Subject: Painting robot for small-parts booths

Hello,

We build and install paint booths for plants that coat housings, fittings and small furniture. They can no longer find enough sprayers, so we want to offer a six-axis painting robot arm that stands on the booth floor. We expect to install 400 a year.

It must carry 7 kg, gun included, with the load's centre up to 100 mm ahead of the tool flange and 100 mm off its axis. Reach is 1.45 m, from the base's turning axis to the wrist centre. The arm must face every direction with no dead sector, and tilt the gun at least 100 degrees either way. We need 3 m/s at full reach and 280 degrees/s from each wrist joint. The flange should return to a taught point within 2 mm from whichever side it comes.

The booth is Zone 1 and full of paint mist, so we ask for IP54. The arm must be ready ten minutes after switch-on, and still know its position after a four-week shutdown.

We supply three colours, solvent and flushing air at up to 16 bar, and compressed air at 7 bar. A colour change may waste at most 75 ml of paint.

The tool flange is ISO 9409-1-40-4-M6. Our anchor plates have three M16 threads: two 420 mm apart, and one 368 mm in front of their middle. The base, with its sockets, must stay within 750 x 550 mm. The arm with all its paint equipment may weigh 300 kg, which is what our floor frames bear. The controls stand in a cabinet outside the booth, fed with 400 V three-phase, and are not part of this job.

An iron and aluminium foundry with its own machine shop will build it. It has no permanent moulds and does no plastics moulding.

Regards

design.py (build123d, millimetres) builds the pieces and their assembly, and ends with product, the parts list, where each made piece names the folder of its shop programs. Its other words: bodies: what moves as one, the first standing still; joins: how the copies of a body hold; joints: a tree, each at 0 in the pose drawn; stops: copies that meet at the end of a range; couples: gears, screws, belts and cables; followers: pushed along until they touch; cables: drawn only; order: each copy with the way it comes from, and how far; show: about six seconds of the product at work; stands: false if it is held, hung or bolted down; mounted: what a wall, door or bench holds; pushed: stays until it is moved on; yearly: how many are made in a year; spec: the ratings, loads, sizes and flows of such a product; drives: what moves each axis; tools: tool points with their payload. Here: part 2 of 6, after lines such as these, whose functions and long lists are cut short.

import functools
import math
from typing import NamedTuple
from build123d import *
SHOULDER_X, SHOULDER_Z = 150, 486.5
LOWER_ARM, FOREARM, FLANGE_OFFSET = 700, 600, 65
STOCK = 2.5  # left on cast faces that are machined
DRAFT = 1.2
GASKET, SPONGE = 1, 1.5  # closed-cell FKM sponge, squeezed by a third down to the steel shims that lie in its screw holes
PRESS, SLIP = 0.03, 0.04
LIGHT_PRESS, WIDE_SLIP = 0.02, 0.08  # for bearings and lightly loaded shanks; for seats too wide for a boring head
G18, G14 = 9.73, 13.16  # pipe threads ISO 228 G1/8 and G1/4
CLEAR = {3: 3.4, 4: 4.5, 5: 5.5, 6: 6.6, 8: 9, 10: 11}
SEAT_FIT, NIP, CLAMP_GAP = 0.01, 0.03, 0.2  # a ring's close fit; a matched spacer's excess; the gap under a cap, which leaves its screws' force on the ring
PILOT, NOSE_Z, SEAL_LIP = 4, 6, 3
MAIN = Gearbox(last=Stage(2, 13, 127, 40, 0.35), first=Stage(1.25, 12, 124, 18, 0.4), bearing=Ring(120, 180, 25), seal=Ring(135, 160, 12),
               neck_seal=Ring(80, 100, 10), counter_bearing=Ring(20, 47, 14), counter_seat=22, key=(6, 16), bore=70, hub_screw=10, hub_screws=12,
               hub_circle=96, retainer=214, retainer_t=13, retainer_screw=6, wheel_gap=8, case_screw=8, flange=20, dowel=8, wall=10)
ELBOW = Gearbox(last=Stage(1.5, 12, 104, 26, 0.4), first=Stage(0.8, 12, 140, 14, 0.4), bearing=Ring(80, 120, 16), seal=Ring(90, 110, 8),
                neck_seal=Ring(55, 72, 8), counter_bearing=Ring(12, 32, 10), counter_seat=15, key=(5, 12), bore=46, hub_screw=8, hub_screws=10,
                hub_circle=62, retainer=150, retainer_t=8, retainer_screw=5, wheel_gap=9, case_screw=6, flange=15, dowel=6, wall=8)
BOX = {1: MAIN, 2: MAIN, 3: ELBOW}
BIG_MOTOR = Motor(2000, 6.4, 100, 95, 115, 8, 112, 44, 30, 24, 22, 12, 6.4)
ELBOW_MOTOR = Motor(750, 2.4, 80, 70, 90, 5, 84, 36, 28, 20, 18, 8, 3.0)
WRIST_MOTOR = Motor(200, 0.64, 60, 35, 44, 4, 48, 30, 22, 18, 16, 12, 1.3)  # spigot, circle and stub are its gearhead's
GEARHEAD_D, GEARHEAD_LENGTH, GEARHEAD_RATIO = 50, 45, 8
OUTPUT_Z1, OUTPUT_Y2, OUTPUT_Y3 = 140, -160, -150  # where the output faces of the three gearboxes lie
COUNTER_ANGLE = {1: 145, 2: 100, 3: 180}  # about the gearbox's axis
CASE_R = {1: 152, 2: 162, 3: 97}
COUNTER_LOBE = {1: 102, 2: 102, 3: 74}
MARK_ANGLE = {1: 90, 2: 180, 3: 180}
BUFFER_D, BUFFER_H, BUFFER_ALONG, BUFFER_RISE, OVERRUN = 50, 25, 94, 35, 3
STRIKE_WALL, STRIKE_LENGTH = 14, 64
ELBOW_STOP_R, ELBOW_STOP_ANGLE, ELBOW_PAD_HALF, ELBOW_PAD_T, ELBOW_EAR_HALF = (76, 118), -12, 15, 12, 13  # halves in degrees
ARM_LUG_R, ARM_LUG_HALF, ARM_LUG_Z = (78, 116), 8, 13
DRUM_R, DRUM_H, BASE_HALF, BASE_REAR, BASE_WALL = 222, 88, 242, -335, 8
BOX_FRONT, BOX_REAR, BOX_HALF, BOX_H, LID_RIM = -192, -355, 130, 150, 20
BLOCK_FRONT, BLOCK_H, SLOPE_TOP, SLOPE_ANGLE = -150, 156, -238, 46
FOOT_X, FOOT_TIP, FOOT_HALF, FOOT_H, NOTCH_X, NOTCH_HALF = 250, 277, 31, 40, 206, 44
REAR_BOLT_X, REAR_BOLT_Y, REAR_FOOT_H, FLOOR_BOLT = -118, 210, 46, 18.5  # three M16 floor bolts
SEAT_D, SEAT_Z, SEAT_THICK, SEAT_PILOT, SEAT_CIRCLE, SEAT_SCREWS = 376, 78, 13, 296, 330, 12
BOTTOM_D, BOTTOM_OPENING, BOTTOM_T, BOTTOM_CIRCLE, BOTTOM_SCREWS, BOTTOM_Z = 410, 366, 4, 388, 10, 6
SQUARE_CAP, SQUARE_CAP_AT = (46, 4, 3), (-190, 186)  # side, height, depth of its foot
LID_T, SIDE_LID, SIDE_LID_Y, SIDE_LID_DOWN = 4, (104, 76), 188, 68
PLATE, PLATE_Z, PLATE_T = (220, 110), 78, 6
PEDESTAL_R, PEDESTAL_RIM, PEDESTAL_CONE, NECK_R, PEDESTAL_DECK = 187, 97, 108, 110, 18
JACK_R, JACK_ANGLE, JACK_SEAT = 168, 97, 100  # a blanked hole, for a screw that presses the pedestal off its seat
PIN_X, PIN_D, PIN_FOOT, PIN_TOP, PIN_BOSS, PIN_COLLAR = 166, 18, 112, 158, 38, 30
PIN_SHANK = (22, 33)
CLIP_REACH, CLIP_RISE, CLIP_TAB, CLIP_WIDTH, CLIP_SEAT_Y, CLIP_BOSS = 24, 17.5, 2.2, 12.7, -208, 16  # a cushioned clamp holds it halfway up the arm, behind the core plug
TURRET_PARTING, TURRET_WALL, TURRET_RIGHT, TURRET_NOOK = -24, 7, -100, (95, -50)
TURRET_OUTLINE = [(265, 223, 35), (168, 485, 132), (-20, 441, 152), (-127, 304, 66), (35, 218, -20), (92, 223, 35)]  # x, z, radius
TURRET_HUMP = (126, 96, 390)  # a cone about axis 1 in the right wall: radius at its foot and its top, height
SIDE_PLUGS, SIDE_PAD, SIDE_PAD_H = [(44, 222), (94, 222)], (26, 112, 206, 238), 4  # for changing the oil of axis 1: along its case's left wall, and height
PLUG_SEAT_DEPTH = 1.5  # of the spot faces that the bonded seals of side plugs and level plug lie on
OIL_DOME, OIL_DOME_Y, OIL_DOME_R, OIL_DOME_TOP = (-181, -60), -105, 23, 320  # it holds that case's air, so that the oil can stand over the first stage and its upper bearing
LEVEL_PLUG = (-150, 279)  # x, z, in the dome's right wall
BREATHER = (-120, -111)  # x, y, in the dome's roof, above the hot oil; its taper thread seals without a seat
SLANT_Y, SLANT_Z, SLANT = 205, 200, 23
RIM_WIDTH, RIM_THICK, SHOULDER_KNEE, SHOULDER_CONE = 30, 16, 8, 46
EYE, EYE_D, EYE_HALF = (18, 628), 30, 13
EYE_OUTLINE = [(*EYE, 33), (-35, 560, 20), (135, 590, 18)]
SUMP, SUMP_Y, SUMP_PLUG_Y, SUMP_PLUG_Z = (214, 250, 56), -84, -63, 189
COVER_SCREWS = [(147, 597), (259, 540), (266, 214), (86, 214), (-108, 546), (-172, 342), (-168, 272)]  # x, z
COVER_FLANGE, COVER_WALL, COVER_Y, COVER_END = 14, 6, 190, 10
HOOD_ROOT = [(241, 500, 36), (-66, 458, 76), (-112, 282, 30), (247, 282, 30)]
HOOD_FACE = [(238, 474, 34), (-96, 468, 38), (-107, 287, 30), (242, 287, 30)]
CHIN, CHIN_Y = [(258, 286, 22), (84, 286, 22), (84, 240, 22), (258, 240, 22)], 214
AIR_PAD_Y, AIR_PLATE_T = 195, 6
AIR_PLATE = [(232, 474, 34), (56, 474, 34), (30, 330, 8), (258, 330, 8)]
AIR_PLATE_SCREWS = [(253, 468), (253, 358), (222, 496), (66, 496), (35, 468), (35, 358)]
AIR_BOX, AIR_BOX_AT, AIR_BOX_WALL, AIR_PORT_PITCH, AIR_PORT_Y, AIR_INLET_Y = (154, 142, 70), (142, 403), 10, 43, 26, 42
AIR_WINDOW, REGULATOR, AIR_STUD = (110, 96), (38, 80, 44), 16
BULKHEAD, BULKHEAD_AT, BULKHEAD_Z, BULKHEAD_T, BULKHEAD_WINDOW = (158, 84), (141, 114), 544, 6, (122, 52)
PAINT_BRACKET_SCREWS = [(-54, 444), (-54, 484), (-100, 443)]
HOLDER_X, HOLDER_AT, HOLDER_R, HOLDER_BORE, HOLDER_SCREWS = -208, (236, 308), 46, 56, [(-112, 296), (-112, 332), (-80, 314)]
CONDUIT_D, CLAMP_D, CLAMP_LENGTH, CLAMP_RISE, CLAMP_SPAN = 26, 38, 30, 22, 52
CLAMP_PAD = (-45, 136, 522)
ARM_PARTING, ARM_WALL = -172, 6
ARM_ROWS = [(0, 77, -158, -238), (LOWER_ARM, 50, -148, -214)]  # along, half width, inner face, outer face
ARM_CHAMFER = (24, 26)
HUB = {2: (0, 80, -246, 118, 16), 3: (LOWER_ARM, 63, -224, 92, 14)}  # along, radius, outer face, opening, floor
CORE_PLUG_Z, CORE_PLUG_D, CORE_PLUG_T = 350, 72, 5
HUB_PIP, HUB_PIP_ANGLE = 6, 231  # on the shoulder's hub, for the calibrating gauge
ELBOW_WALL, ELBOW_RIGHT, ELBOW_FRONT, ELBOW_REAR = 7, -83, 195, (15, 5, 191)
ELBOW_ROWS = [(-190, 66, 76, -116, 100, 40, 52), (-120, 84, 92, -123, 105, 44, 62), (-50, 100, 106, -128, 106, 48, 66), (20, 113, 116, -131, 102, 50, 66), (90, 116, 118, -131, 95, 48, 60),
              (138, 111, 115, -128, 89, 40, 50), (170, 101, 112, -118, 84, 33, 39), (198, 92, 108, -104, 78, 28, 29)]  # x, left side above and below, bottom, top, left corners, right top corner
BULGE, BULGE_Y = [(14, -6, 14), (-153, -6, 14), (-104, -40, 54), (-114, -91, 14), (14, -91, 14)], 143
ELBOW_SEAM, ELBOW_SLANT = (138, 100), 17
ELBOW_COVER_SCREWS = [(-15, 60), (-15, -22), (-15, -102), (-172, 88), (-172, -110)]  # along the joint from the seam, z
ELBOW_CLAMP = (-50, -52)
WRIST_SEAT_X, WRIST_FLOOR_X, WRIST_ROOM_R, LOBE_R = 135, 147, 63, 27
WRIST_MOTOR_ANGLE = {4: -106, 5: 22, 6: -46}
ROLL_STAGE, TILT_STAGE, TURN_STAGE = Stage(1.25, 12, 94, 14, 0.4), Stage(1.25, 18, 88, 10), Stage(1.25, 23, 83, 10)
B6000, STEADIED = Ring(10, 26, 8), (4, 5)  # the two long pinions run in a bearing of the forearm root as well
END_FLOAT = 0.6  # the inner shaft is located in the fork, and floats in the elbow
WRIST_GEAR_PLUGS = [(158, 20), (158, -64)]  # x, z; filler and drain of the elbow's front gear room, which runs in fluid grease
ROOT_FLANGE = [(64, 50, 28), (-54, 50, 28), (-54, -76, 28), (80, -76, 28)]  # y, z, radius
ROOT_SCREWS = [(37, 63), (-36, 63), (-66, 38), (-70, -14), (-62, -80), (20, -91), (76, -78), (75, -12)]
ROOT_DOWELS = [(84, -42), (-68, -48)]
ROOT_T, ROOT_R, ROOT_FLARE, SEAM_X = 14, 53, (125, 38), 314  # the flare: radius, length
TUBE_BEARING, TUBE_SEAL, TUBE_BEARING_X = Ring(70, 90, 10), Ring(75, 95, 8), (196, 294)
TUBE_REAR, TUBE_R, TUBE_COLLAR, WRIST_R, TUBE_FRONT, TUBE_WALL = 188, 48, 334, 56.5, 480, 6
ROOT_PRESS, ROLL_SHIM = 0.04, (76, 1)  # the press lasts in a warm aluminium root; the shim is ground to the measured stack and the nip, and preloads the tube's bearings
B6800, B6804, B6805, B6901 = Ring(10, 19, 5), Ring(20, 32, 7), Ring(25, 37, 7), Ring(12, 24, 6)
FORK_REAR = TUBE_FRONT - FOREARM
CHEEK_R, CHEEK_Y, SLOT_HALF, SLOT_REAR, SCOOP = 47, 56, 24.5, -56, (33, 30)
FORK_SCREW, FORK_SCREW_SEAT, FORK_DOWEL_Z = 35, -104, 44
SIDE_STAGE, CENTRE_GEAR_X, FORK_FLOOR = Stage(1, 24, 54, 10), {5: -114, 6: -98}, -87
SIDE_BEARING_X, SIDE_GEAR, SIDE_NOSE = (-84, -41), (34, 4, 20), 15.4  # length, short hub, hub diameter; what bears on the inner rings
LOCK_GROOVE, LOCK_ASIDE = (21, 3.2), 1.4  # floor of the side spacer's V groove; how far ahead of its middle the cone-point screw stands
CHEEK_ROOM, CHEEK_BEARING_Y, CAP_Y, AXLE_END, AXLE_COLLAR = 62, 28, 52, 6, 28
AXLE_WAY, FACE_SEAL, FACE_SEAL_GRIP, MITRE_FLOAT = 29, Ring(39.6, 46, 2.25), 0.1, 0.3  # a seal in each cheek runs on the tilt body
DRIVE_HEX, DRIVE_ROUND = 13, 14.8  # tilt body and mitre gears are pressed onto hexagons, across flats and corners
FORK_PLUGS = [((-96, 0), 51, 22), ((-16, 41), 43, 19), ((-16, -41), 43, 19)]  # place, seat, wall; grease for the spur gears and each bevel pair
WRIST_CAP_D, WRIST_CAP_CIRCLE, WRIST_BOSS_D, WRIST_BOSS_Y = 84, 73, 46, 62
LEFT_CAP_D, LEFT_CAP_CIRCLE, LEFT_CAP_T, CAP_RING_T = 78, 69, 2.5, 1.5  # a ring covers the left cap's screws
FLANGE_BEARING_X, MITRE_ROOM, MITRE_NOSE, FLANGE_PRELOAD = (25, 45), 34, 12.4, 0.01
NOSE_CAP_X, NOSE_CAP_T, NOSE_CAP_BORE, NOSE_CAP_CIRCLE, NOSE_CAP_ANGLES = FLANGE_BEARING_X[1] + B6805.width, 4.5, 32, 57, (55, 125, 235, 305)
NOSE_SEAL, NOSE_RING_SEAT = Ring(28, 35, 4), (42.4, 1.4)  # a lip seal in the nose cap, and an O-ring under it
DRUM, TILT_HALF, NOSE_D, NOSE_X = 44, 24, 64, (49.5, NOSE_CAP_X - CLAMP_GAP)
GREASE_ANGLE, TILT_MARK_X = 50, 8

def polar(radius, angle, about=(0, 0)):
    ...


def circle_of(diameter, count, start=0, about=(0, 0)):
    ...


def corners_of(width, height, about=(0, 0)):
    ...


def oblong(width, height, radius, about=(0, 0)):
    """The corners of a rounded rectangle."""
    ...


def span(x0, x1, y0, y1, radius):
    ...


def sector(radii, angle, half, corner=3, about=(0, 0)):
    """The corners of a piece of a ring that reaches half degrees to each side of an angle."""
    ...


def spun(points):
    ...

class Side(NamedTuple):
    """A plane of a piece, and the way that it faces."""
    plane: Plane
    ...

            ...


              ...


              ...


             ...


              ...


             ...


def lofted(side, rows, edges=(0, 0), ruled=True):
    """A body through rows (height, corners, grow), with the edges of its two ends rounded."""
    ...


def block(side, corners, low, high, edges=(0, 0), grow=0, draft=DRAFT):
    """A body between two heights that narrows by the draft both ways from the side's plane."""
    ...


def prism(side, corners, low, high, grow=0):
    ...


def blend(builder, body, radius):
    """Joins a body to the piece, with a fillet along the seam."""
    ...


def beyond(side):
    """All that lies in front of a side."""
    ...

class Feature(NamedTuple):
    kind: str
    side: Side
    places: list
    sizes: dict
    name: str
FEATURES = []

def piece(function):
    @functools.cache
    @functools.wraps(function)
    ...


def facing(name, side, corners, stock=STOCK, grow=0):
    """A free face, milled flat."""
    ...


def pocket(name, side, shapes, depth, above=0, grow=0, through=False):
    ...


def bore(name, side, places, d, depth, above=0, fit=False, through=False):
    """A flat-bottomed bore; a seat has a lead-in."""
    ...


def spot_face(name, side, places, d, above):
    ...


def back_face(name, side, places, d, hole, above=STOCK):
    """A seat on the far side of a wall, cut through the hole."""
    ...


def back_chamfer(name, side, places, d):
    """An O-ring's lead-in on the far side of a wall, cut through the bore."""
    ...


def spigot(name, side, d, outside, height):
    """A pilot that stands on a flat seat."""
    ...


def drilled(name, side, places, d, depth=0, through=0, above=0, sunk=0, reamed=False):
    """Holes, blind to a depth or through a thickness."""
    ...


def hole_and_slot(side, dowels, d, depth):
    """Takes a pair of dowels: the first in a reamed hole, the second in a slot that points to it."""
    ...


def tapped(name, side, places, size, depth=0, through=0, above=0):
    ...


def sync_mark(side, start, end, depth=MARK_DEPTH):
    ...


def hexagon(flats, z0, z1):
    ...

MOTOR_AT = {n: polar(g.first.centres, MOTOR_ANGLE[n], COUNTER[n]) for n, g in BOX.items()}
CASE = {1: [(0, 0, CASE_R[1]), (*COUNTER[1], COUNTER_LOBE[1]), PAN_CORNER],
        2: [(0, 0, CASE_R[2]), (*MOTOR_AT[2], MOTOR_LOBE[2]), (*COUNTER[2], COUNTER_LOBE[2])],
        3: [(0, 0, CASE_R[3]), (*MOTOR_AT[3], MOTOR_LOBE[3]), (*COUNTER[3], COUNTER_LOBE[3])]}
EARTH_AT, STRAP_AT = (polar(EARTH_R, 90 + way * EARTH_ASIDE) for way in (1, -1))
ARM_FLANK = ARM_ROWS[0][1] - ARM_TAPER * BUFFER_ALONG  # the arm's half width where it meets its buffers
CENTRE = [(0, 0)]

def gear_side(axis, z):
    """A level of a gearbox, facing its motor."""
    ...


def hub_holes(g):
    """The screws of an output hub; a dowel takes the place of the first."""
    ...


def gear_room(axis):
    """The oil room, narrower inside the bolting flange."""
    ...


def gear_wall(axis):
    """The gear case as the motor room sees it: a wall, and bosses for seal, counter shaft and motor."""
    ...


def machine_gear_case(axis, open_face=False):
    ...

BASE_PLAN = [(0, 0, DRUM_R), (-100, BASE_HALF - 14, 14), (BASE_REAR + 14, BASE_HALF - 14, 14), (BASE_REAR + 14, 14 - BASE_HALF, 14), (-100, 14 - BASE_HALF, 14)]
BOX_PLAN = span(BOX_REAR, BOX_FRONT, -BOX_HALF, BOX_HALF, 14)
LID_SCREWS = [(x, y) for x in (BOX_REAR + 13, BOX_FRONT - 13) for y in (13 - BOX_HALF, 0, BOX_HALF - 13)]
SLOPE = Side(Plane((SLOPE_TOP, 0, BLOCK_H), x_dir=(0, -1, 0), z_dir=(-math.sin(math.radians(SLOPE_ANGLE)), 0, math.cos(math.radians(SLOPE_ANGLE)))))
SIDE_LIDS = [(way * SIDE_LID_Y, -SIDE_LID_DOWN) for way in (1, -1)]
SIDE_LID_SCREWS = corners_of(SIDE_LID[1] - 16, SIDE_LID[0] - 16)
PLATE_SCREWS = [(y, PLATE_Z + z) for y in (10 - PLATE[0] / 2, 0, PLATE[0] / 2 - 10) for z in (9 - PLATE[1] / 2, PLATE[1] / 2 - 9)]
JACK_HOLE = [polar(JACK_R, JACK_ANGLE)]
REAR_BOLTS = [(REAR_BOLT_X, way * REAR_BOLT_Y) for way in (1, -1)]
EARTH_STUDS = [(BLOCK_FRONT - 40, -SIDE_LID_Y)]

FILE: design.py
@functools.cache
def base_bodies():
    floor = top(-STOCK)
    nooks = [span(BLOCK_FRONT + 1, REAR_BOLT_X + 31, way * (REAR_BOLT_Y - 26), way * (BASE_HALF + 30), 10) for way in (1, -1)]
    nooks = [(nook, REAR_FOOT_H) for nook in nooks] + [(span(NOTCH_X, FOOT_TIP + 30, -NOTCH_HALF, NOTCH_HALF, 8), FOOT_H)]
    wings = span(BASE_REAR + 1, BLOCK_FRONT, 1 - BASE_HALF, BASE_HALF - 1, 13)
    with BuildPart() as outside:
        add(block(floor, wings, 0, BLOCK_H + STOCK, (0, 6)))
        add(block(top(DRUM_H - 5), [(0, 0, PEDESTAL_R + 6)], 0, 100, draft=-DRAFT), mode=Mode.SUBTRACT)
        add(block(floor, BASE_PLAN, 0, DRUM_H + STOCK, (0, 10)))
        add(beyond(SLOPE.out(1.5)), mode=Mode.SUBTRACT)
        add(prism(top(0), span(BOX_REAR, 0, -BOX_HALF + 5, BOX_HALF - 5, 5), BOX_H - 5, 200), mode=Mode.SUBTRACT)
        add(block(floor, BOX_PLAN, 0, BOX_H + 2 * STOCK, grow=1.5))
        add([block(top(z), nook, 0, 130, (4, 0), draft=-3) for nook, z in nooks], mode=Mode.SUBTRACT)
        add(block(floor, span(NOTCH_X - 10, FOOT_TIP, -FOOT_HALF, FOOT_HALF, 12), 0, FOOT_H + STOCK + 1, (0, 4)))
        add(block(top(SEAT_Z + STOCK), [(0, 0, SEAT_D / 2 - STOCK)], 0, 15, draft=-3), mode=Mode.SUBTRACT)
    with BuildPart() as core:
        add(block(floor, wings, 12, BLOCK_H + STOCK - 14, (5, 5), grow=-BASE_WALL))
        add(prism(top(0), [(0, 0, PEDESTAL_R + 6 + BASE_WALL)], SEAT_Z - SEAT_THICK - 5, 200), mode=Mode.SUBTRACT)
        add(block(floor, BASE_PLAN, 12, SEAT_Z - SEAT_THICK + 1, (5, 5), grow=-BASE_WALL))
        add(beyond(SLOPE.out(-BASE_WALL - 2)), mode=Mode.SUBTRACT)
        add(prism(top(0), span(BOX_REAR, 0, -BOX_HALF - 4, BOX_HALF + 4, 5), BOX_H - 30, 200), mode=Mode.SUBTRACT)
        add(block(floor, BOX_PLAN, 12, BOX_H - 13, (5, 5), grow=-BASE_WALL - 1))
        add([prism(top(0), nook, -5, 200, BASE_WALL + 3) for nook, _ in nooks], mode=Mode.SUBTRACT)
        add(prism(top(0), [(0, 0, BOTTOM_D / 2 + 6)], 0, BOTTOM_Z + 16), mode=Mode.SUBTRACT)
        add([prism(top(0), [(0, 0, BOTTOM_OPENING / 2)], -STOCK - 1, 30), prism(top(0), [(0, 0, SEAT_PILOT / 2 - STOCK)], 30, DRUM_H),
             prism(top(0), BOX_PLAN, 100, BOX_H + STOCK + 1, -LID_RIM - 2)])
    return outside.part, core.part


@piece
def make_base():
    outside, core = base_bodies()
    with BuildPart() as base:
        add(outside)
        add(core, mode=Mode.SUBTRACT)
        facing("sole", under(0), [(FOOT_TIP - FOOT_HALF, 0, FOOT_HALF), (0, 10, DRUM_R), (BOX_REAR + 14, BASE_HALF - 14, 14), (BOX_REAR + 14, 14 - BASE_HALF, 14), (0, -10, DRUM_R)], grow=12)
        bore("bottom plate recess", under(0), CENTRE, BOTTOM_D + 2, BOTTOM_Z)
        tapped("bottom plate screws", under(BOTTOM_Z), circle_of(BOTTOM_CIRCLE, BOTTOM_SCREWS, 18), 5, 10)
        spot_face("pedestal screw seats", under(SEAT_Z - SEAT_THICK), circle_of(SEAT_CIRCLE, SEAT_SCREWS, 15), 16, STOCK)
        pocket("lid seat", top(BOX_H), [BOX_PLAN], 0, BLOCK_H - BOX_H + 1, grow=3)
        spot_face("pedestal seat", top(SEAT_Z), CENTRE, SEAT_D, DRUM_H - SEAT_Z + 1)
        bore("pedestal pilot", top(SEAT_Z), CENTRE, SEAT_PILOT + 2 * WIDE_SLIP, SEAT_THICK + STOCK, fit=True, through=True)
        spot_face("front bolt seat", top(FOOT_H), [(FOOT_X, 0)], 40, STOCK)
        spot_face("rear bolt seats", top(REAR_FOOT_H - 1.5), REAR_BOLTS, 40, STOCK)
        drilled("floor bolts", under(0), [(FOOT_X, 0), *REAR_BOLTS], FLOOR_BOLT, through=REAR_FOOT_H)
        drilled("pedestal screws", top(SEAT_Z), circle_of(SEAT_CIRCLE, SEAT_SCREWS, 15), CLEAR[8], through=SEAT_THICK)
        tapped("lid screws", top(BOX_H), LID_SCREWS, 5, 10)
        spot_face("earth seats", top(BLOCK_H - 1), EARTH_STUDS, 16, 2)
        tapped("earth screws", top(BLOCK_H - 1), EARTH_STUDS, 6, through=14)
        pocket("cap seat", top(BLOCK_H - 1), [oblong(SQUARE_CAP[0] + 2, SQUARE_CAP[0] + 2, 7, SQUARE_CAP_AT)], 0, 2)
        pocket("cap recess", top(BLOCK_H - 1), [oblong(SQUARE_CAP[0] - 6, SQUARE_CAP[0] - 6, 6, SQUARE_CAP_AT)], SQUARE_CAP[2])
        pocket("connector plate seat", rear(BOX_REAR + STOCK), [oblong(PLATE[0] + 8, PLATE[1] + 8, 10, (0, PLATE_Z))], 0, 2 * STOCK)
        pocket("connector window", rear(BOX_REAR + STOCK), [oblong(PLATE[0] - 38, PLATE[1] - 36, 10, (0, PLATE_Z))], BASE_WALL + 3, through=True)
        tapped("connector plate screws", rear(BOX_REAR + STOCK), PLATE_SCREWS, 5, through=BASE_WALL + 3)
        pocket("side lid seats", SLOPE, [oblong(SIDE_LID[1] + 6, SIDE_LID[0] + 6, 10, at) for at in SIDE_LIDS], 0, STOCK)
        pocket("side windows", SLOPE, [oblong(SIDE_LID[1] - 32, SIDE_LID[0] - 32, 10, at) for at in SIDE_LIDS], BASE_WALL + 3, through=True)
        tapped("side lid screws", SLOPE, [(x + u, y + v) for x, y in SIDE_LIDS for u, v in SIDE_LID_SCREWS], 4, through=BASE_WALL + 3)
    return base.part


@functools.cache
def pedestal_bodies():
    deck, sole = OUTPUT_Z1 + PILOT + STOCK, SEAT_Z - 8
    outside = spun([(0, sole), (SEAT_PILOT + 2 * STOCK - 1, sole), (SEAT_PILOT + 2 * STOCK, SEAT_Z - STOCK), (2 * PEDESTAL_R, SEAT_Z - STOCK), (2 * PEDESTAL_R - 1, PEDESTAL_RIM, -4),
                    (2 * NECK_R + 2, PEDESTAL_CONE + 4, -18), (2 * NECK_R, deck), (0, deck)])
    outside += block(top(PIN_FOOT + STOCK), [(PIN_X, 0, PIN_BOSS / 2 - 0.8)], SEAT_Z + 10 - PIN_FOOT, 0, draft=-2)
    core = spun([(0, sole - 1), (SEAT_PILOT - 16, sole - 1), (SEAT_PILOT - 18, PEDESTAL_RIM, -8), (2 * NECK_R - 18, PEDESTAL_CONE - 4, -10), (2 * NECK_R - 30, OUTPUT_Z1 - PEDESTAL_DECK - 1.5, -5),
                 (MAIN.bore, OUTPUT_Z1 - PEDESTAL_DECK - 1.5, -3), (MAIN.bore, deck + 1), (0, deck + 1)])
    return outside, core


@piece
def make_pedestal():
    outside, core = pedestal_bodies()
    screws, dowel = hub_holes(MAIN)
    with BuildPart() as pedestal:
        add(outside)
        add(core, mode=Mode.SUBTRACT)
        spigot("seat and pilot", under(SEAT_Z), SEAT_PILOT, 2 * PEDESTAL_R + 4, 8)
        tapped("base screws", under(SEAT_Z), circle_of(SEAT_CIRCLE, SEAT_SCREWS, 15), 8, 15)
        spot_face("hub screw seats", under(OUTPUT_Z1 - PEDESTAL_DECK), CENTRE, MAIN.hub_circle + 22, STOCK)
        tapped("earth screw", under(OUTPUT_Z1 - PEDESTAL_DECK), [EARTH_AT], 5, 10)
        facing("deck", top(OUTPUT_Z1 + PILOT), [(0, 0, NECK_R)])
        bore("hub pilot", top(OUTPUT_Z1 + PILOT), CENTRE, MAIN.bearing.bore + WIDE_SLIP, PILOT, fit=True)
        drilled("hub screws", top(OUTPUT_Z1), screws, CLEAR[MAIN.hub_screw], through=PEDESTAL_DECK)
        drilled("dowel", top(OUTPUT_Z1), dowel, MAIN.dowel, MAIN.dowel + 3, reamed=True)
        sync_mark(top(OUTPUT_Z1 + PILOT), *(polar(NECK_R + out, MARK_ANGLE[1]) for out in (-3, 3)))
        spot_face("jacking hole seat", top(JACK_SEAT), JACK_HOLE, 16, 5)
        tapped("jacking hole", top(JACK_SEAT), JACK_HOLE, 8, through=JACK_SEAT - SEAT_Z + STOCK)
        spot_face("stop pin seat", top(PIN_FOOT), [(PIN_X, 0)], PIN_BOSS + 4, STOCK)
        bore("stop pin", top(PIN_FOOT), [(PIN_X, 0)], PIN_SHANK[0], PIN_FOOT - SEAT_Z + STOCK + 0.5, fit=True, through=True)
    return pedestal.part


# ======== Turret ========

CASE_LEFT_ANGLE = COUNTER_ANGLE[1] - math.degrees(math.acos((CASE_R[1] - COUNTER_LOBE[1]) / MAIN.last.centres))
CASE_LEFT = Side(Plane((*polar(CASE_R[1], CASE_LEFT_ANGLE), 0), x_dir=(*polar(1, CASE_LEFT_ANGLE + 90), 0), z_dir=(*polar(1, CASE_LEFT_ANGLE), 0)))
SIDE_PLUG_SEAT = CASE_LEFT.out(SIDE_PAD_H - PLUG_SEAT_DEPTH)
JOINT = Side(Plane((0, SLANT_Y, SLANT_Z), x_dir=(-1, 0, 0), z_dir=(0, math.cos(math.radians(SLANT)), math.sin(math.radians(SLANT)))))
COVER_HOLES = [(-x, (z - SLANT_Z) / math.cos(math.radians(SLANT))) for x, z in COVER_SCREWS]
JOINT_OUTLINE = [(-x, (z - SLANT_Z) / math.cos(math.radians(SLANT)), r) for x, z, r in reversed(TURRET_OUTLINE)]
BULKHEAD_SCREWS = corners_of(BULKHEAD[0] - 18, BULKHEAD[1] - 18, BULKHEAD_AT)
CLAMP_PAD_SCREWS = [(CLAMP_PAD[0], CLAMP_PAD[1] + way * CLAMP_SPAN / 2) for way in (1, -1)]
OIL_DOME_PLAN, OIL_DOME_WALL = [(x, OIL_DOME_Y, OIL_DOME_R) for x in OIL_DOME], right(OIL_DOME_Y - OIL_DOME_R + PLUG_SEAT_DEPTH)
SUMP_PLUG = [(SUMP[0], SUMP_PLUG_Y)]

def turret_skin(inset=0, edge=22):
    return block(left(TURRET_PARTING), TURRET_OUTLINE, TURRET_RIGHT - TURRET_PARTING + inset, 290, (edge, 0), grow=-inset)


@functools.cache
def turret_bodies():
    parting, shoulder, pan = left(TURRET_PARTING), gear_side(2, TURRET_PARTING - OUTPUT_Y2), gear_side(1, MAIN.floor_z + MAIN.wall)
    joint = MAIN.joint_z - STOCK - TURRET_PARTING + OUTPUT_Y2

    def nook(inset):
        return prism(right(TURRET_NOOK[1] + inset), span(TURRET_NOOK[0] - inset, 400, 100, SHOULDER_Z + 60, 5), 0, 100)

    def hump(inset):
        (foot, tip, high), low = TURRET_HUMP, OUTPUT_Z1 + MAIN.floor_z + MAIN.wall - 1
        return spun([(0, low), (2 * (foot - inset), low), (2 * (tip - inset), high), (0, high)]) & beyond(right(TURRET_RIGHT + 10))

    def dome(inset, low, edge):
        return block(top(OIL_DOME_TOP - inset), OIL_DOME_PLAN, low + inset - OIL_DOME_TOP, 0, (0, edge), grow=-inset, draft=0)

    ceiling = OUTPUT_Z1 + MAIN.floor_z
    with BuildPart() as outside:
        add(turret_skin())
        add(nook(0), mode=Mode.SUBTRACT)
        fillet([e for e in outside.faces().filter_by(Axis.Y).sort_by_distance((280, TURRET_NOOK[1], 220))[0].edges() if e.center().X > 120 and e.center().Z < SHOULDER_Z + 50], 12)
        add(hump(0))
        blend(outside, block(parting, EYE_OUTLINE, -EYE_HALF, EYE_HALF, (4, 4)), 6)
        drum = lofted(shoulder, [(joint, CASE[2], -0.2), (SHOULDER_KNEE, CASE[2], 1.7), (SHOULDER_CONE, CASE[2], 10 - SHOULDER_CONE)])
        add(drum.fillet(26, drum.edges().filter_by_position(Axis.Y, TURRET_PARTING + SHOULDER_KNEE - 1, TURRET_PARTING + SHOULDER_KNEE + 1)))
        add(block(parting, [SUMP], SUMP_Y - TURRET_PARTING, -5, (10, 0)))
        add(block(parting, span(SUMP[0] - 11, SUMP[0] + 11, SUMP_PLUG_Z - STOCK, SUMP_PLUG_Z + 14, 3), SUMP_PLUG_Y - 11 - TURRET_PARTING, 0, (2, 0)))
        add(block(pan, CASE[1], MAIN.joint_z - STOCK - MAIN.floor_z - MAIN.wall, 0, (0, 8), draft=0))
        add([dome(0, ceiling, 8), block(CASE_LEFT.out(SIDE_PAD_H), span(*SIDE_PAD, 6), -SIDE_PAD_H - 2, 0, (0, 2), draft=-15)])
        add(beyond(JOINT.out(STOCK)), mode=Mode.SUBTRACT)
    with BuildPart() as room:
        add([turret_skin(TURRET_WALL, 15), hump(TURRET_WALL)])
        add([nook(TURRET_WALL), beyond(JOINT.out(-RIM_THICK))], mode=Mode.SUBTRACT)
        add(block(parting, TURRET_OUTLINE, 0, 290, grow=-RIM_WIDTH))
        add(beyond(JOINT.out(STOCK + 1)), mode=Mode.SUBTRACT)
        add([prism(JOINT, [(*p, 12)], -RIM_THICK - 8, 10) for p in COVER_HOLES], mode=Mode.SUBTRACT)
        for body in [*gear_wall(2), *gear_wall(1), dome(0.5, ceiling, 7)]:
            add(body, mode=Mode.SUBTRACT)
        add([prism(gear_side(n, MAIN.floor_z - 1), [(*at, d / 2 - STOCK)], 0, 40) for n in (1, 2) for at, d in (((0, 0), MAIN.neck_seal.bore + 4), (MOTOR_AT[n], BIG_MOTOR.spigot))])
        add([gear_room(1) - prism(gear_side(2, 0), CASE[2], 0, MAIN.floor_z + MAIN.wall, 6), dome(TURRET_WALL, ceiling - 6, 4), gear_room(2)])
        add(block(left(SUMP_Y + TURRET_WALL), [SUMP], 0, TURRET_NOOK[1] - SUMP_Y - TURRET_WALL, (4, 4), grow=-TURRET_WALL - 1, draft=0))
    return outside.part, room.part


@piece
def make_turret():
    outside, core = turret_bodies()
    with BuildPart() as turret:
        add(outside)
        add(core, mode=Mode.SUBTRACT)
        machine_gear_case(2)
        bore("lifting eye", right(TURRET_PARTING - EYE_HALF), [EYE], EYE_D, 2 * EYE_HALF + 0.5, through=True)
        spot_face("level plug seat", OIL_DOME_WALL, [LEVEL_PLUG], 16, PLUG_SEAT_DEPTH)
        tapped("level plug", OIL_DOME_WALL, [LEVEL_PLUG], G18, through=TURRET_WALL)
        machine_gear_case(1)
        spot_face("sump plug seat", under(SUMP_PLUG_Z), SUMP_PLUG, 18, STOCK)
        tapped("sump plug", under(SUMP_PLUG_Z), SUMP_PLUG, G18, through=14)
        facing("cover joint", JOINT, JOINT_OUTLINE, grow=14)
        tapped("cover screws", JOINT, COVER_HOLES, 8, 17)
        spot_face("side plug seats", SIDE_PLUG_SEAT, SIDE_PLUGS, 16, PLUG_SEAT_DEPTH)
        tapped("side plugs", SIDE_PLUG_SEAT, SIDE_PLUGS, G18, through=MAIN.wall + SIDE_PAD_H + 6)
        tapped("breather", top(OIL_DOME_TOP), [BREATHER], G18, through=TURRET_WALL)
    return turret.part


@functools.cache
def turret_cover_bodies():
    root, seat = 40, JOINT.out(GASKET - STOCK)

    def hood(inset, end, edge):
        return lofted(left(0), [(root, HOOD_ROOT, -inset), (COVER_Y - end, HOOD_FACE, -inset)], (0, edge))

    with BuildPart() as outside:
        add(prism(JOINT, oblong(900, 900, 10, (0, 200)), -150, GASKET + COVER_FLANGE))
        blend(outside, hood(0, 0, 12), 7)
        blend(outside, block(left(COVER_Y - 40), CHIN, 0, CHIN_Y - COVER_Y + 40, (0, 10), draft=2), 6)
        blend(outside, block(top(BULKHEAD_Z + STOCK), oblong(*BULKHEAD, 10, BULKHEAD_AT), -45, 0, grow=2, draft=-22), 6)
        blend(outside, block(top(CLAMP_PAD[2] + STOCK), oblong(CLAMP_LENGTH + 6, CLAMP_SPAN + 22, 8, CLAMP_PAD[:2]), -22, 0, draft=-10), 4)
        add(turret_skin(), mode=Mode.INTERSECT)
        add(beyond(seat.back()), mode=Mode.SUBTRACT)
        across = Axis((0, 0, 0), JOINT.normal)
        fillet(outside.faces().filter_by(across).sort_by(across)[-1].outer_wire().edges(), 6)
        add(block(left(AIR_PAD_Y - 14), AIR_PLATE, 0, 14 + STOCK, grow=2.5))
    with BuildPart() as core:
        add(hood(COVER_WALL, COVER_END, 6))
        add(block(left(COVER_Y - 40), CHIN, 0, CHIN_Y - COVER_Y + 40 - COVER_WALL, (0, 4), grow=-COVER_WALL - 2, draft=2))
        add(prism(top(BULKHEAD_Z), oblong(*BULKHEAD_WINDOW, 10, BULKHEAD_AT), -50, STOCK + 1))
        add(beyond(seat.out(-1).back()), mode=Mode.SUBTRACT)
    return outside.part, core.part


@piece
def make_turret_cover():
    outside, core = turret_cover_bodies()
    with BuildPart() as cover:
        add(outside)
        add(core, mode=Mode.SUBTRACT)
        facing("joint face", JOINT.out(GASKET).back(), JOINT_OUTLINE, grow=14)
        drilled("screw holes", JOINT.out(GASKET).back(), COVER_HOLES, CLEAR[8], through=9)
        spot_face("screw seats", JOINT.out(GASKET + 9), COVER_HOLES, 17, 16)
        pocket("air plate seat", left(AIR_PAD_Y), [AIR_PLATE], 0, STOCK, grow=3)
        pocket("air window", left(AIR_PAD_Y), [oblong(*AIR_WINDOW, 10, AIR_BOX_AT)], AIR_PAD_Y - COVER_Y + COVER_END + 0.5, through=True)
        tapped("air plate screws", left(AIR_PAD_Y), AIR_PLATE_SCREWS, 5, 11)
        tapped("bracket screws", left(COVER_Y), PAINT_BRACKET_SCREWS + HOLDER_SCREWS, 6, through=COVER_END)
        pocket("bulkhead seat", top(BULKHEAD_Z), [oblong(*BULKHEAD, 10, BULKHEAD_AT)], 0, 14, grow=2.5)
        tapped("bulkhead screws", top(BULKHEAD_Z), BULKHEAD_SCREWS, 5, 11)
        pocket("clamp seat", top(CLAMP_PAD[2]), [oblong(CLAMP_LENGTH + 8, CLAMP_SPAN + 24, 8, CLAMP_PAD[:2])], 0, STOCK + 4)
        tapped("clamp screws", top(CLAMP_PAD[2]), CLAMP_PAD_SCREWS, 5, through=20)
    return cover.part


# ======== Lower arm ========

ARM_OUTPUT = {2: OUTPUT_Y2, 3: OUTPUT_Y3}
CORE_PLUG_Y = sum(row[2] for row in ARM_ROWS) / 2
ARM_LUG = sector(ARM_LUG_R, -90 - ELBOW_STOP_ANGLE, ARM_LUG_HALF, about=(0, LOWER_ARM))


def arm_hub_holes(axis):
    """As the arm sees them, from its right."""
    return [[(x, HUB[axis][0] - y) for x, y in holes] for holes in hub_holes(BOX[axis])]


def arm_beam(inset):
    def corners(half, inner, outer):
        wide, deep = ARM_CHAMFER
        one = [(half - wide - 4, outer + 12, 12), (half - 12.9, outer + deep + 4, 12), (half - 12, ARM_PARTING, 12), (half - 10.4, inner - 10, 10)]
        return one + [(-x, y, r) for x, y, r in reversed(one)]
    return lofted(top(0), [(z, corners(*row), -inset) for z, *row in ARM_ROWS])


@functools.cache
def lower_arm_bodies():
    with BuildPart() as outside:
        add(arm_beam(0))
        for axis, (z, radius, face, *_) in HUB.items():
            inner, outer = ARM_OUTPUT[axis] + PILOT + STOCK - ARM_PARTING, face - STOCK - ARM_PARTING
            hub = spun([(0, inner), (2 * radius - 1, inner), (2 * radius, 0), (2 * radius - 2.5, outer + 15, -8), (2 * radius - 22, outer), (0, outer)])
            blend(outside, left(ARM_PARTING).spot(0, z) * hub, 4)
        add(block(left(CORE_PLUG_Y - 3), [(0, CORE_PLUG_Z, CORE_PLUG_D / 2 + 5)], 0, 4.5, (0, 1), draft=20))
        add(block(left(OUTPUT_Y3 + ARM_LUG_Z), ARM_LUG, -ARM_LUG_Z - 2, 0, (0, 1), draft=-2))
        add(block(left(ARM_PARTING), [(*polar(HUB[2][1] + 1, HUB_PIP_ANGLE), HUB_PIP)], -HUB_PIP, HUB_PIP, (2, 2)))
    with BuildPart() as core:
        add(arm_beam(ARM_WALL))
        add([prism(right(ARM_OUTPUT[axis] - floor - 1.5), [(0, z, radius - 1)], -40, 0) for axis, (z, radius, _, _, floor) in HUB.items()], mode=Mode.SUBTRACT)
        add(prism(left(CORE_PLUG_Y), [(0, CORE_PLUG_Z, CORE_PLUG_D / 2 + 5)], -CORE_PLUG_T - 4, 5), mode=Mode.SUBTRACT)
        add(block(left(CLIP_SEAT_Y + STOCK), [(0, CORE_PLUG_Z, CLIP_BOSS / 2)], -18, 0, draft=-10), mode=Mode.SUBTRACT)
        add([prism(left(ARM_PARTING), oblong(2 * STRIKE_WALL, STRIKE_LENGTH, 10, (way * ARM_FLANK, BUFFER_ALONG)), -70, 20) for way in (1, -1)], mode=Mode.SUBTRACT)
        for axis, (z, radius, face, opening, floor) in HUB.items():
            inner, deck, way = ARM_OUTPUT[axis] + PILOT + STOCK + 1, ARM_OUTPUT[axis] - floor - 1.5, BOX[axis].bore - 2 * STOCK * (axis == 3)
            room = spun([(0, inner), (way, inner), (way, deck, -3), (2 * radius - 18, deck, -5), (2 * radius - 18, face + 20, -5), (opening - 2 * STOCK, face + 12),
                         (opening - 2 * STOCK, face - STOCK - 1), (0, face - STOCK - 1)])
            add(left(0).spot(0, z) * room)
        add(prism(left(CORE_PLUG_Y), [(0, CORE_PLUG_Z, CORE_PLUG_D / 2 - 5)], -15, STOCK + 1))
    return outside.part, core.part


@piece
def make_lower_arm():
    outside, core = lower_arm_bodies()
    with BuildPart() as arm:
        add(outside)
        add(core, mode=Mode.SUBTRACT)
        for axis, (z, radius, face, opening, floor) in HUB.items():
            g, output, (screws, dowel) = BOX[axis], ARM_OUTPUT[axis], arm_hub_holes(axis)
            spot_face(f"hub {axis} face", left(output + PILOT), [(0, z)], 2 * radius + 4, STOCK)
            bore(f"hub {axis} pilot", left(output + PILOT), [(0, z)], g.bearing.bore + WIDE_SLIP, PILOT, fit=True)
            drilled(f"hub {axis} screws", left(output), screws, CLEAR[g.hub_screw], through=floor)
            drilled(f"hub {axis} dowel", left(output), dowel, g.dowel, g.dowel + 3, reamed=True)
            sync_mark(left(output + PILOT), *(polar(radius + out, MARK_ANGLE[axis], (0, z)) for out in (-3, 3)))
            facing(f"cap {axis} face", right(face), [(0, z, radius - 8)])
            bore(f"cap {axis} seat", right(face), [(0, z)], opening, 14, fit=True, through=True)
            spot_face(f"hub {axis} screw seat", right(output - floor), [(0, z)], opening - 3, STOCK)
        tapped("earth screw and harness bracket", left(OUTPUT_Y2), [(x, -y) for x, y in (EARTH_AT, STRAP_AT)], 5, through=HUB[2][4] + 1.5)
        bore("core plug seat", left(CORE_PLUG_Y + 1.5), [(0, CORE_PLUG_Z)], CORE_PLUG_D, CORE_PLUG_T + 1.5, fit=True)
        bore("cable guard seat", left(OUTPUT_Y3), [(0, LOWER_ARM)], ELBOW.bore, HUB[3][4] + 2, fit=True, through=True)
        spot_face("clip seat", left(CLIP_SEAT_Y), [(0, CORE_PLUG_Z)], CLIP_BOSS + 4, STOCK)
        tapped("clip screw", left(CLIP_SEAT_Y), [(0, CORE_PLUG_Z)], 5, 11.5)
    return arm.part


# ======== Elbow ========

SEAM = Side(Plane((*ELBOW_SEAM, 0), x_dir=(-math.cos(math.radians(ELBOW_SLANT)), -math.sin(math.radians(ELBOW_SLANT)), 0),
                  z_dir=(-math.sin(math.radians(ELBOW_SLANT)), math.cos(math.radians(ELBOW_SLANT)), 0)))
SEAM_HOLES = [(-along, z) for along, z in ELBOW_COVER_SCREWS]
SEAM_FIELD = span(0, 380, -160, 140, 10)
ELBOW_CLAMP_SCREWS = [(ELBOW_CLAMP[0], ELBOW_CLAMP[1] + way * CLAMP_SPAN / 2) for way in (1, -1)]
WRIST_MOTOR_AT = {n: polar(ROLL_STAGE.centres, a) for n, a in WRIST_MOTOR_ANGLE.items()}
WRIST_GEAR_SIDE = right(ELBOW_RIGHT + 1)
STEADY_AT = [WRIST_MOTOR_AT[n] for n in STEADIED]
GEARHEAD_SCREWS = [p for n, at in WRIST_MOTOR_AT.items() for p in circle_of(WRIST_MOTOR.circle, 4, 45, at)]


def elbow_skin(inset, edge):
    """Housing and cover as one smooth body, closed behind by a barrel."""
    def corners(above, below, bottom, crown, r, shoulder):
        return [(above - r, crown - r - 3, r), (ELBOW_RIGHT + shoulder, crown - shoulder, shoulder), (ELBOW_RIGHT + 28, bottom + 28, 28), (below - r, bottom + r + 4, r)]
    body = lofted(front(0), [(x, corners(*row), -inset) for x, *row in ELBOW_ROWS], ruled=False)
    x, z, radius = ELBOW_REAR
    barrel = block(left(ELBOW_RIGHT - 5), [(x, z, radius), (300, z, radius)], 0, 260, grow=2 - inset)
    body = (body & barrel).solid()
    return body.fillet(edge, body.faces().sort_by_distance((x - radius - 20, 0, z))[0].edges())


@functools.cache
def elbow_bodies():
    """The whole elbow before it is parted: outside and motor room."""
    with BuildPart() as outside:
        add(elbow_skin(0, 16))
        blend(outside, block(left(BULGE_Y), BULGE, -85, 0, (0, 8), draft=-4), 6)
    with BuildPart() as room:
        add(elbow_skin(ELBOW_WALL, 9))
        add(block(left(BULGE_Y), BULGE, -85, -ELBOW_WALL - 3, (0, 4), grow=-ELBOW_WALL, draft=-4))
        add([beyond(front(WRIST_SEAT_X - 1.5)), prism(SEAM, span(-40, ELBOW_WALL + 2, -200, 200, 5), -5, 60)], mode=Mode.SUBTRACT)
        add([block(SEAM.out(-22), [(*p, 13)], 0, 110, (5, 0), draft=0) for p in SEAM_HOLES], mode=Mode.SUBTRACT)
    return outside.part, room.part


@functools.cache
def elbow_housing_bodies():
    skin, room = elbow_bodies()
    case = gear_side(3, ELBOW.floor_z + ELBOW.wall)
    with BuildPart() as outside:
        add(skin)
        add([prism(SEAM, SEAM_FIELD, STOCK, 200, -1.5), beyond(front(ELBOW_FRONT + STOCK))], mode=Mode.SUBTRACT)
        add(block(case, CASE[3], ELBOW.joint_z - STOCK - ELBOW.floor_z - ELBOW.wall, 0, (0, 5), draft=0))
    with BuildPart() as core:
        add(room)
        add(prism(SEAM, SEAM_FIELD, STOCK + 1, 200, 20), mode=Mode.SUBTRACT)
        for body in gear_wall(3):
            add(body, mode=Mode.SUBTRACT)
        add([prism(gear_side(3, ELBOW.floor_z - 1), [(*at, d / 2 - STOCK)], 0, 30) for at, d in (((0, 0), ELBOW.neck_seal.bore + 4), (MOTOR_AT[3], ELBOW_MOTOR.spigot))])
        add(gear_room(3))
        for corner in [(0, 0, WRIST_ROOM_R), *((*at, LOBE_R + 1) for at in WRIST_MOTOR_AT.values())]:
            add(prism(front(WRIST_FLOOR_X), [corner], 1.5, ELBOW_FRONT - WRIST_FLOOR_X + STOCK + 1))
    return outside.part, core.part


@piece
def make_elbow_housing():
    outside, core = elbow_housing_bodies()
    face, floor, motors = front(ELBOW_FRONT), front(WRIST_FLOOR_X), list(WRIST_MOTOR_AT.values())
    with BuildPart() as housing:
        add(outside)
        add(core, mode=Mode.SUBTRACT)
        machine_gear_case(3, open_face=True)
        spot_face("wrist gear plug seats", WRIST_GEAR_SIDE, WRIST_GEAR_PLUGS, 16, 2)
        tapped("wrist gear plugs", WRIST_GEAR_SIDE, WRIST_GEAR_PLUGS, G18, 10)
        drilled("grease ways", WRIST_GEAR_SIDE, WRIST_GEAR_PLUGS, 6, through=38)
        facing("forearm joint", face, ROOT_FLANGE, grow=2)
        spot_face("gearhead screw seats", floor, motors, 2 * LOBE_R, 1.5)
        spot_face("bearing face", floor, CENTRE, 30, 1.5)
        bore("gearhead spigots", floor, motors, WRIST_MOTOR.spigot + SLIP, WRIST_FLOOR_X - WRIST_SEAT_X + 2, through=True, fit=True)
        back_face("gearhead seats", rear(WRIST_SEAT_X), motors, GEARHEAD_D + 2, WRIST_MOTOR.spigot, 1.5)
        back_chamfer("gearhead lead-ins", rear(WRIST_SEAT_X), motors, WRIST_MOTOR.spigot + SLIP)
        bore("inner shaft bearing seat", floor, CENTRE, B6800.outside + SEAT_FIT, B6800.width + END_FLOAT, fit=True)
        drilled("gearhead screws", floor, GEARHEAD_SCREWS, CLEAR[WRIST_MOTOR.screw], through=WRIST_FLOOR_X - WRIST_SEAT_X + 1.5)
        tapped("root screws", face, ROOT_SCREWS, 8, 20)
        drilled("dowels", face, ROOT_DOWELS, 6, 12, reamed=True)
        pocket("cover joint", SEAM, [SEAM_FIELD], 0, 20)
        tapped("cover screws", SEAM, SEAM_HOLES, 6, 15)
    return housing.part


@functools.cache
def elbow_cover_bodies():
    skin, room = elbow_bodies()
    with BuildPart() as outside:
        add(skin)
        add(prism(SEAM, SEAM_FIELD, GASKET - STOCK, 200, -0.8), mode=Mode.INTERSECT)
        add([block(SEAM.out(GASKET + 8.5), [(x, z, 8.5), (-12, z, 8.5)], 0, 30, draft=-2) for x, z in SEAM_HOLES[:3]], mode=Mode.SUBTRACT)
    return outside.part, room & beyond(SEAM.out(GASKET - STOCK - 1))


@piece
def make_elbow_cover():
    outside, core = elbow_cover_bodies()
    joint = SEAM.out(GASKET).back()
    with BuildPart() as cover:
        add(outside)
        add(core, mode=Mode.SUBTRACT)
        facing("joint face", joint, span(0, 335, -130, 110, 20))
        drilled("screw holes", joint, SEAM_HOLES, CLEAR[6], through=7)
        spot_face("front screw seats", SEAM.out(GASKET + 7), SEAM_HOLES[:3], 16, STOCK)
        spot_face("rear screw seats", SEAM.out(GASKET + 7), SEAM_HOLES[3:], 16, 100)
        tapped("clamp screws", left(BULGE_Y), ELBOW_CLAMP_SCREWS, 5, through=ELBOW_WALL + 3)
    return cover.part


@functools.cache
def forearm_root_bodies():
    """Drawn along z, which points forward along the forearm."""
    heel, (flare, length), (rear_x, front_x) = ELBOW_FRONT - STOCK, ROOT_FLARE, TUBE_BEARING_X
    horn = spun([(0, heel), (2 * flare, heel), (2 * flare, ELBOW_FRONT + ROOT_T - 6), (2 * ROOT_R + 6, ELBOW_FRONT + length, -30), (2 * ROOT_R, SEAM_X + STOCK), (0, SEAM_X + STOCK)])
    sides = block(top(heel), ROOT_FLANGE, 0, SEAM_X - heel + 5, draft=3)
    with BuildPart() as outside:
        add(horn)
        add(sides, mode=Mode.INTERSECT)
        fillet([e for e in new_edges(horn, sides, combined=outside.part) if e.center().Z > ELBOW_FRONT], 5)
    seat, way = TUBE_BEARING.outside - 2 * STOCK, TUBE_BEARING.outside - 8
    core = spun([(0, ELBOW_FRONT - STOCK - 1), (seat, ELBOW_FRONT - STOCK - 1), (seat, rear_x + 8), (way, rear_x + 8), (way, rear_x + 16), (TUBE_BEARING.outside + 4, rear_x + 24, -6),
                 (TUBE_BEARING.outside + 2, front_x - 14, -6), (way, front_x - 6), (way, front_x + 2), (seat, front_x + 2), (seat, SEAM_X + STOCK + 1), (0, SEAM_X + STOCK + 1)])
    return outside.part, core

@piece
def make_forearm_root():
    outside, core = forearm_root_bodies()
    joint, (rear_x, front_x) = under(ELBOW_FRONT), TUBE_BEARING_X
    with BuildPart() as root:
        add(outside)
        add(core, mode=Mode.SUBTRACT)
        facing("joint face", joint, ROOT_FLANGE)
        bore("rear bearing seat", joint, CENTRE, TUBE_BEARING.outside - ROOT_PRESS, rear_x + TUBE_BEARING.width - ELBOW_FRONT, fit=True)
        bore("pinion bearing seats", joint, STEADY_AT, B6000.outside - LIGHT_PRESS, B6000.width, fit=True)
        bore("pinion bearing reliefs", joint.out(-B6000.width), STEADY_AT, B6000.outside - 6, 1)
        drilled("screw holes", joint, ROOT_SCREWS, CLEAR[8], through=ROOT_T - 3)
        hole_and_slot(joint, ROOT_DOWELS, 6, 8)
        facing("seam face", top(SEAM_X), [(0, 0, ROOT_R)])
        bore("seal seat", top(SEAM_X), CENTRE, TUBE_SEAL.outside, TUBE_SEAL.width + 1, fit=True)
        bore("front bearing seat", top(SEAM_X - TUBE_SEAL.width - 1), CENTRE, TUBE_BEARING.outside - ROOT_PRESS, SEAM_X - TUBE_SEAL.width - 1 - front_x, fit=True)
        sync_mark(top(SEAM_X), (1 - ROOT_R, 0), (-3 - ROOT_R, 0))
        spot_face("screw seats", top(ELBOW_FRONT + ROOT_T - 3), ROOT_SCREWS, 18, 34)
    return root.part


# ======== Wrist ========

SIDE_Y = SIDE_STAGE.centres
SIDE_SHAFTS = [(-SIDE_Y, 0), (SIDE_Y, 0)]
FORK_ROOM = [(SIDE_Y, 0, 14.5), (0, 0.5, 30), (-SIDE_Y, 0, 14.5), (0, -0.5, 30)]
FORK_SCREWS = corners_of(2 * FORK_SCREW, 2 * FORK_SCREW)
FORK_DOWELS = [(0, FORK_DOWEL_Z), (0, -FORK_DOWEL_Z)]
SPACER_X = (SIDE_BEARING_X[0] + B6901.width + SIDE_BEARING_X[1]) / 2
NOSE_SCREWS = [polar(NOSE_CAP_CIRCLE / 2, angle) for angle in NOSE_CAP_ANGLES]
GREASE = Side(Plane((polar(DRUM - 5, -GREASE_ANGLE)[0], 0, polar(DRUM - 5, -GREASE_ANGLE)[1]), x_dir=(0, 1, 0), z_dir=(polar(1, -GREASE_ANGLE)[0], 0, polar(1, -GREASE_ANGLE)[1])))


@functools.cache
def fork_bodies():
    heel = FORK_REAR - STOCK
    with BuildPart() as outside:
        add(block(left(0), [(0, 0, CHEEK_R + 0.6), (heel - 40, 0, WRIST_R + 4)], -CHEEK_Y, CHEEK_Y, (11, 11)))
        add(front(0).spot() * spun([(0, heel - 2), (2 * WRIST_R + 1, heel - 2), (2 * WRIST_R + 1, FORK_REAR + 22, -60), (2 * WRIST_R + 30, -25), (2 * WRIST_R + 30, 60), (0, 60)]), mode=Mode.INTERSECT)
        add(block(left(0), span(heel - 1.2, 90, -90, 90, 5), -70, 70), mode=Mode.INTERSECT)
        add(block(left(CHEEK_Y - 4), [(-CHEEK_ROOM / 2 - 4, 0, 6), (FORK_REAR + 12, 0, 4.5)], 0, 7, (0, 1.5), draft=8))
        add(block(left(CHEEK_Y - 12), [(CHEEK_ROOM / 2, 0, 4.5), (CHEEK_R - 4.5, 0, 4.5)], 0, 11, (0, 1.5), draft=8))
    slot = prism(top(0), span(SLOT_REAR + STOCK, 70, STOCK - SLOT_HALF, SLOT_HALF - STOCK, 8), -70, 70)
    return outside.part, slot + block(rear(FORK_FLOOR - STOCK), FORK_ROOM, 0, FORK_FLOOR - heel, (4, 0), grow=-STOCK, draft=0)


@piece
def make_wrist_fork():
    outside, core = fork_bodies()
    joint, floor, scoop = rear(FORK_REAR), rear(FORK_FLOOR), span(SLOT_REAR, 0, -SCOOP[0], SCOOP[0], 16)
    with BuildPart() as fork:
        add(outside)
        add(core, mode=Mode.SUBTRACT)
        facing("joint face", joint, [(0, 0, WRIST_R)])
        pocket("gear room", joint, [FORK_ROOM], FORK_FLOOR - FORK_REAR)
        bore("pinion rooms", floor, SIDE_SHAFTS, 22.2, -18.5 - FORK_FLOOR)
        bore("side shaft seats", floor, SIDE_SHAFTS, B6901.outside, SIDE_BEARING_X[1] + B6901.width - FORK_FLOOR, fit=True)
        bore("inner shaft bearing seat", floor, CENTRE, B6800.outside, B6800.width, fit=True)
        bore("bearing relief", floor.out(-B6800.width), CENTRE, B6800.outside - 4, 1)
        drilled("screw holes", joint, FORK_SCREWS, CLEAR[6], through=FORK_SCREW_SEAT - FORK_REAR)
        hole_and_slot(joint, FORK_DOWELS, 6, 9)
        for side in (top, lambda z: under(-z)):
            pocket("flange scoop", side(SCOOP[1]), [scoop], 0, WRIST_R - SCOOP[1])
            pocket("slot", side(SCOOP[1]), [span(SLOT_REAR, 62, -SLOT_HALF, SLOT_HALF, 10)], SCOOP[1] + 0.5, WRIST_R - SCOOP[1], through=True)
            pocket("screw pockets", side(FORK_SCREW - 6), [span(FORK_SCREW_SEAT, FORK_SCREW_SEAT + 38, way * (FORK_SCREW - 10), way * (CHEEK_Y + 8), 5) for way in (1, -1)], 0, WRIST_R - FORK_SCREW + 6)
        sync_mark(top(CHEEK_R + 0.5), (TILT_MARK_X, SLOT_HALF - 1), (TILT_MARK_X, SLOT_HALF + 5))
        for at, seat, wall in FORK_PLUGS:
            spot_face("grease plug seat", under(-seat), [at], 12, 9)
            tapped("grease plug", under(-seat), [at], 6, 10)
            drilled("grease way", under(-seat), [at], 4, through=wall)
        for side, cap, circle, screw, depth in ((lambda y: right(-y), WRIST_CAP_D, WRIST_CAP_CIRCLE, 4, 10), (left, LEFT_CAP_D, LEFT_CAP_CIRCLE, 3, 9)):
            face, ledge = side(CAP_Y + 1), CHEEK_BEARING_Y + B6804.width
            spot_face("cap seat", face, CENTRE, cap + 1, CHEEK_Y + 3 - CAP_Y)
            tapped("cap screws", face, circle_of(circle, 6, 30), screw, depth)
            bore("wheel room", face, CENTRE, CHEEK_ROOM, CAP_Y + 1 - ledge, fit=True)
            bore("axle way", side(ledge), CENTRE, AXLE_WAY, ledge - SLOT_HALF + STOCK + 0.5, through=True)
            bore("cheek bearing seat", side(ledge), CENTRE, B6804.outside, B6804.width, fit=True)
            back_face("face seal seat", side(TILT_HALF + FACE_SEAL.width).back(), CENTRE, FACE_SEAL.outside, AXLE_WAY, FACE_SEAL.width)
            tapped("side shaft lock", side(CHEEK_Y + 3), [(SPACER_X + LOCK_ASIDE, 0)], 4, through=CHEEK_Y + 3 - SIDE_Y - B6901.outside / 2)
    return fork.part


@functools.cache
def tilt_body_bodies():
    with BuildPart() as outside:
        add(block(left(0), [(0, 0, DRUM), (NOSE_X[0] - 2, -25, 5), (NOSE_X[0] - 2, 25, 5)], -TILT_HALF - 1.5, TILT_HALF + 1.5, (3, 3)))
        add(front(0).spot() * spun([(0, NOSE_X[0] - 0.5), (NOSE_D, NOSE_X[0]), (NOSE_D, NOSE_X[1] + 4), (0, NOSE_X[1] + 4)]))
        add(block(left(0), span(-90, NOSE_X[1] + STOCK, -90, 90, 5), -70, 70), mode=Mode.INTERSECT)
    return outside.part, prism(left(0), [(0, 0, MITRE_ROOM / 2 - STOCK)], STOCK - AXLE_END, TILT_HALF + STOCK)


@piece
def make_tilt_body():
    outside, core = tilt_body_bodies()
    flat = span(-DRUM - 12, NOSE_X[0] - 0.5, -DRUM - 12, DRUM + 12, 10)
    with BuildPart() as body:
        add(outside)
        add(core, mode=Mode.SUBTRACT)
        pocket("left face", left(TILT_HALF), [flat], 0, 2)
        bore("mitre room", left(TILT_HALF), CENTRE, MITRE_ROOM, TILT_HALF + AXLE_END)
        bore("bearing seat", left(TILT_HALF), CENTRE, B6805.outside, B6805.width + MITRE_FLOAT, fit=True)
        pocket("right face", right(-TILT_HALF), [flat], 0, 2)
        drilled("axle seat", right(-TILT_HALF), CENTRE, DRIVE_HEX - 0.5, through=TILT_HALF - AXLE_END, sunk=DRIVE_ROUND + 0.6)
        FEATURES.append(Feature("hexagon", left(0), [], dict(af=DRIVE_HEX, z0=-TILT_HALF - 1, z1=1 - AXLE_END), "axle seat"))
        add(right(0).spot(turn=90) * hexagon(DRIVE_HEX, AXLE_END, TILT_HALF), mode=Mode.SUBTRACT)
        facing("nose face", front(NOSE_X[1]), [(0, 0, NOSE_D / 2)])
        bore("mitre way", front(NOSE_X[1]), CENTRE, MITRE_ROOM, NOSE_X[1] - 9)
        bore("O-ring seat", front(NOSE_X[1]), CENTRE, *NOSE_RING_SEAT)
        bore("flange bearing seat", front(NOSE_X[1] - NOSE_RING_SEAT[1]), CENTRE, B6805.outside, NOSE_X[1] - NOSE_RING_SEAT[1] - FLANGE_BEARING_X[0], fit=True)
        tapped("nose screws", front(NOSE_X[1]), NOSE_SCREWS, 3, 8)
        sync_mark(top(DRUM), (TILT_MARK_X, TILT_HALF + 1), (TILT_MARK_X, TILT_HALF - 5))
        spot_face("grease plug seat", GREASE, CENTRE, 14, 12)
        tapped("grease plug", GREASE, CENTRE, 6, through=DRUM - 5 - MITRE_ROOM / 2)
    return body.part
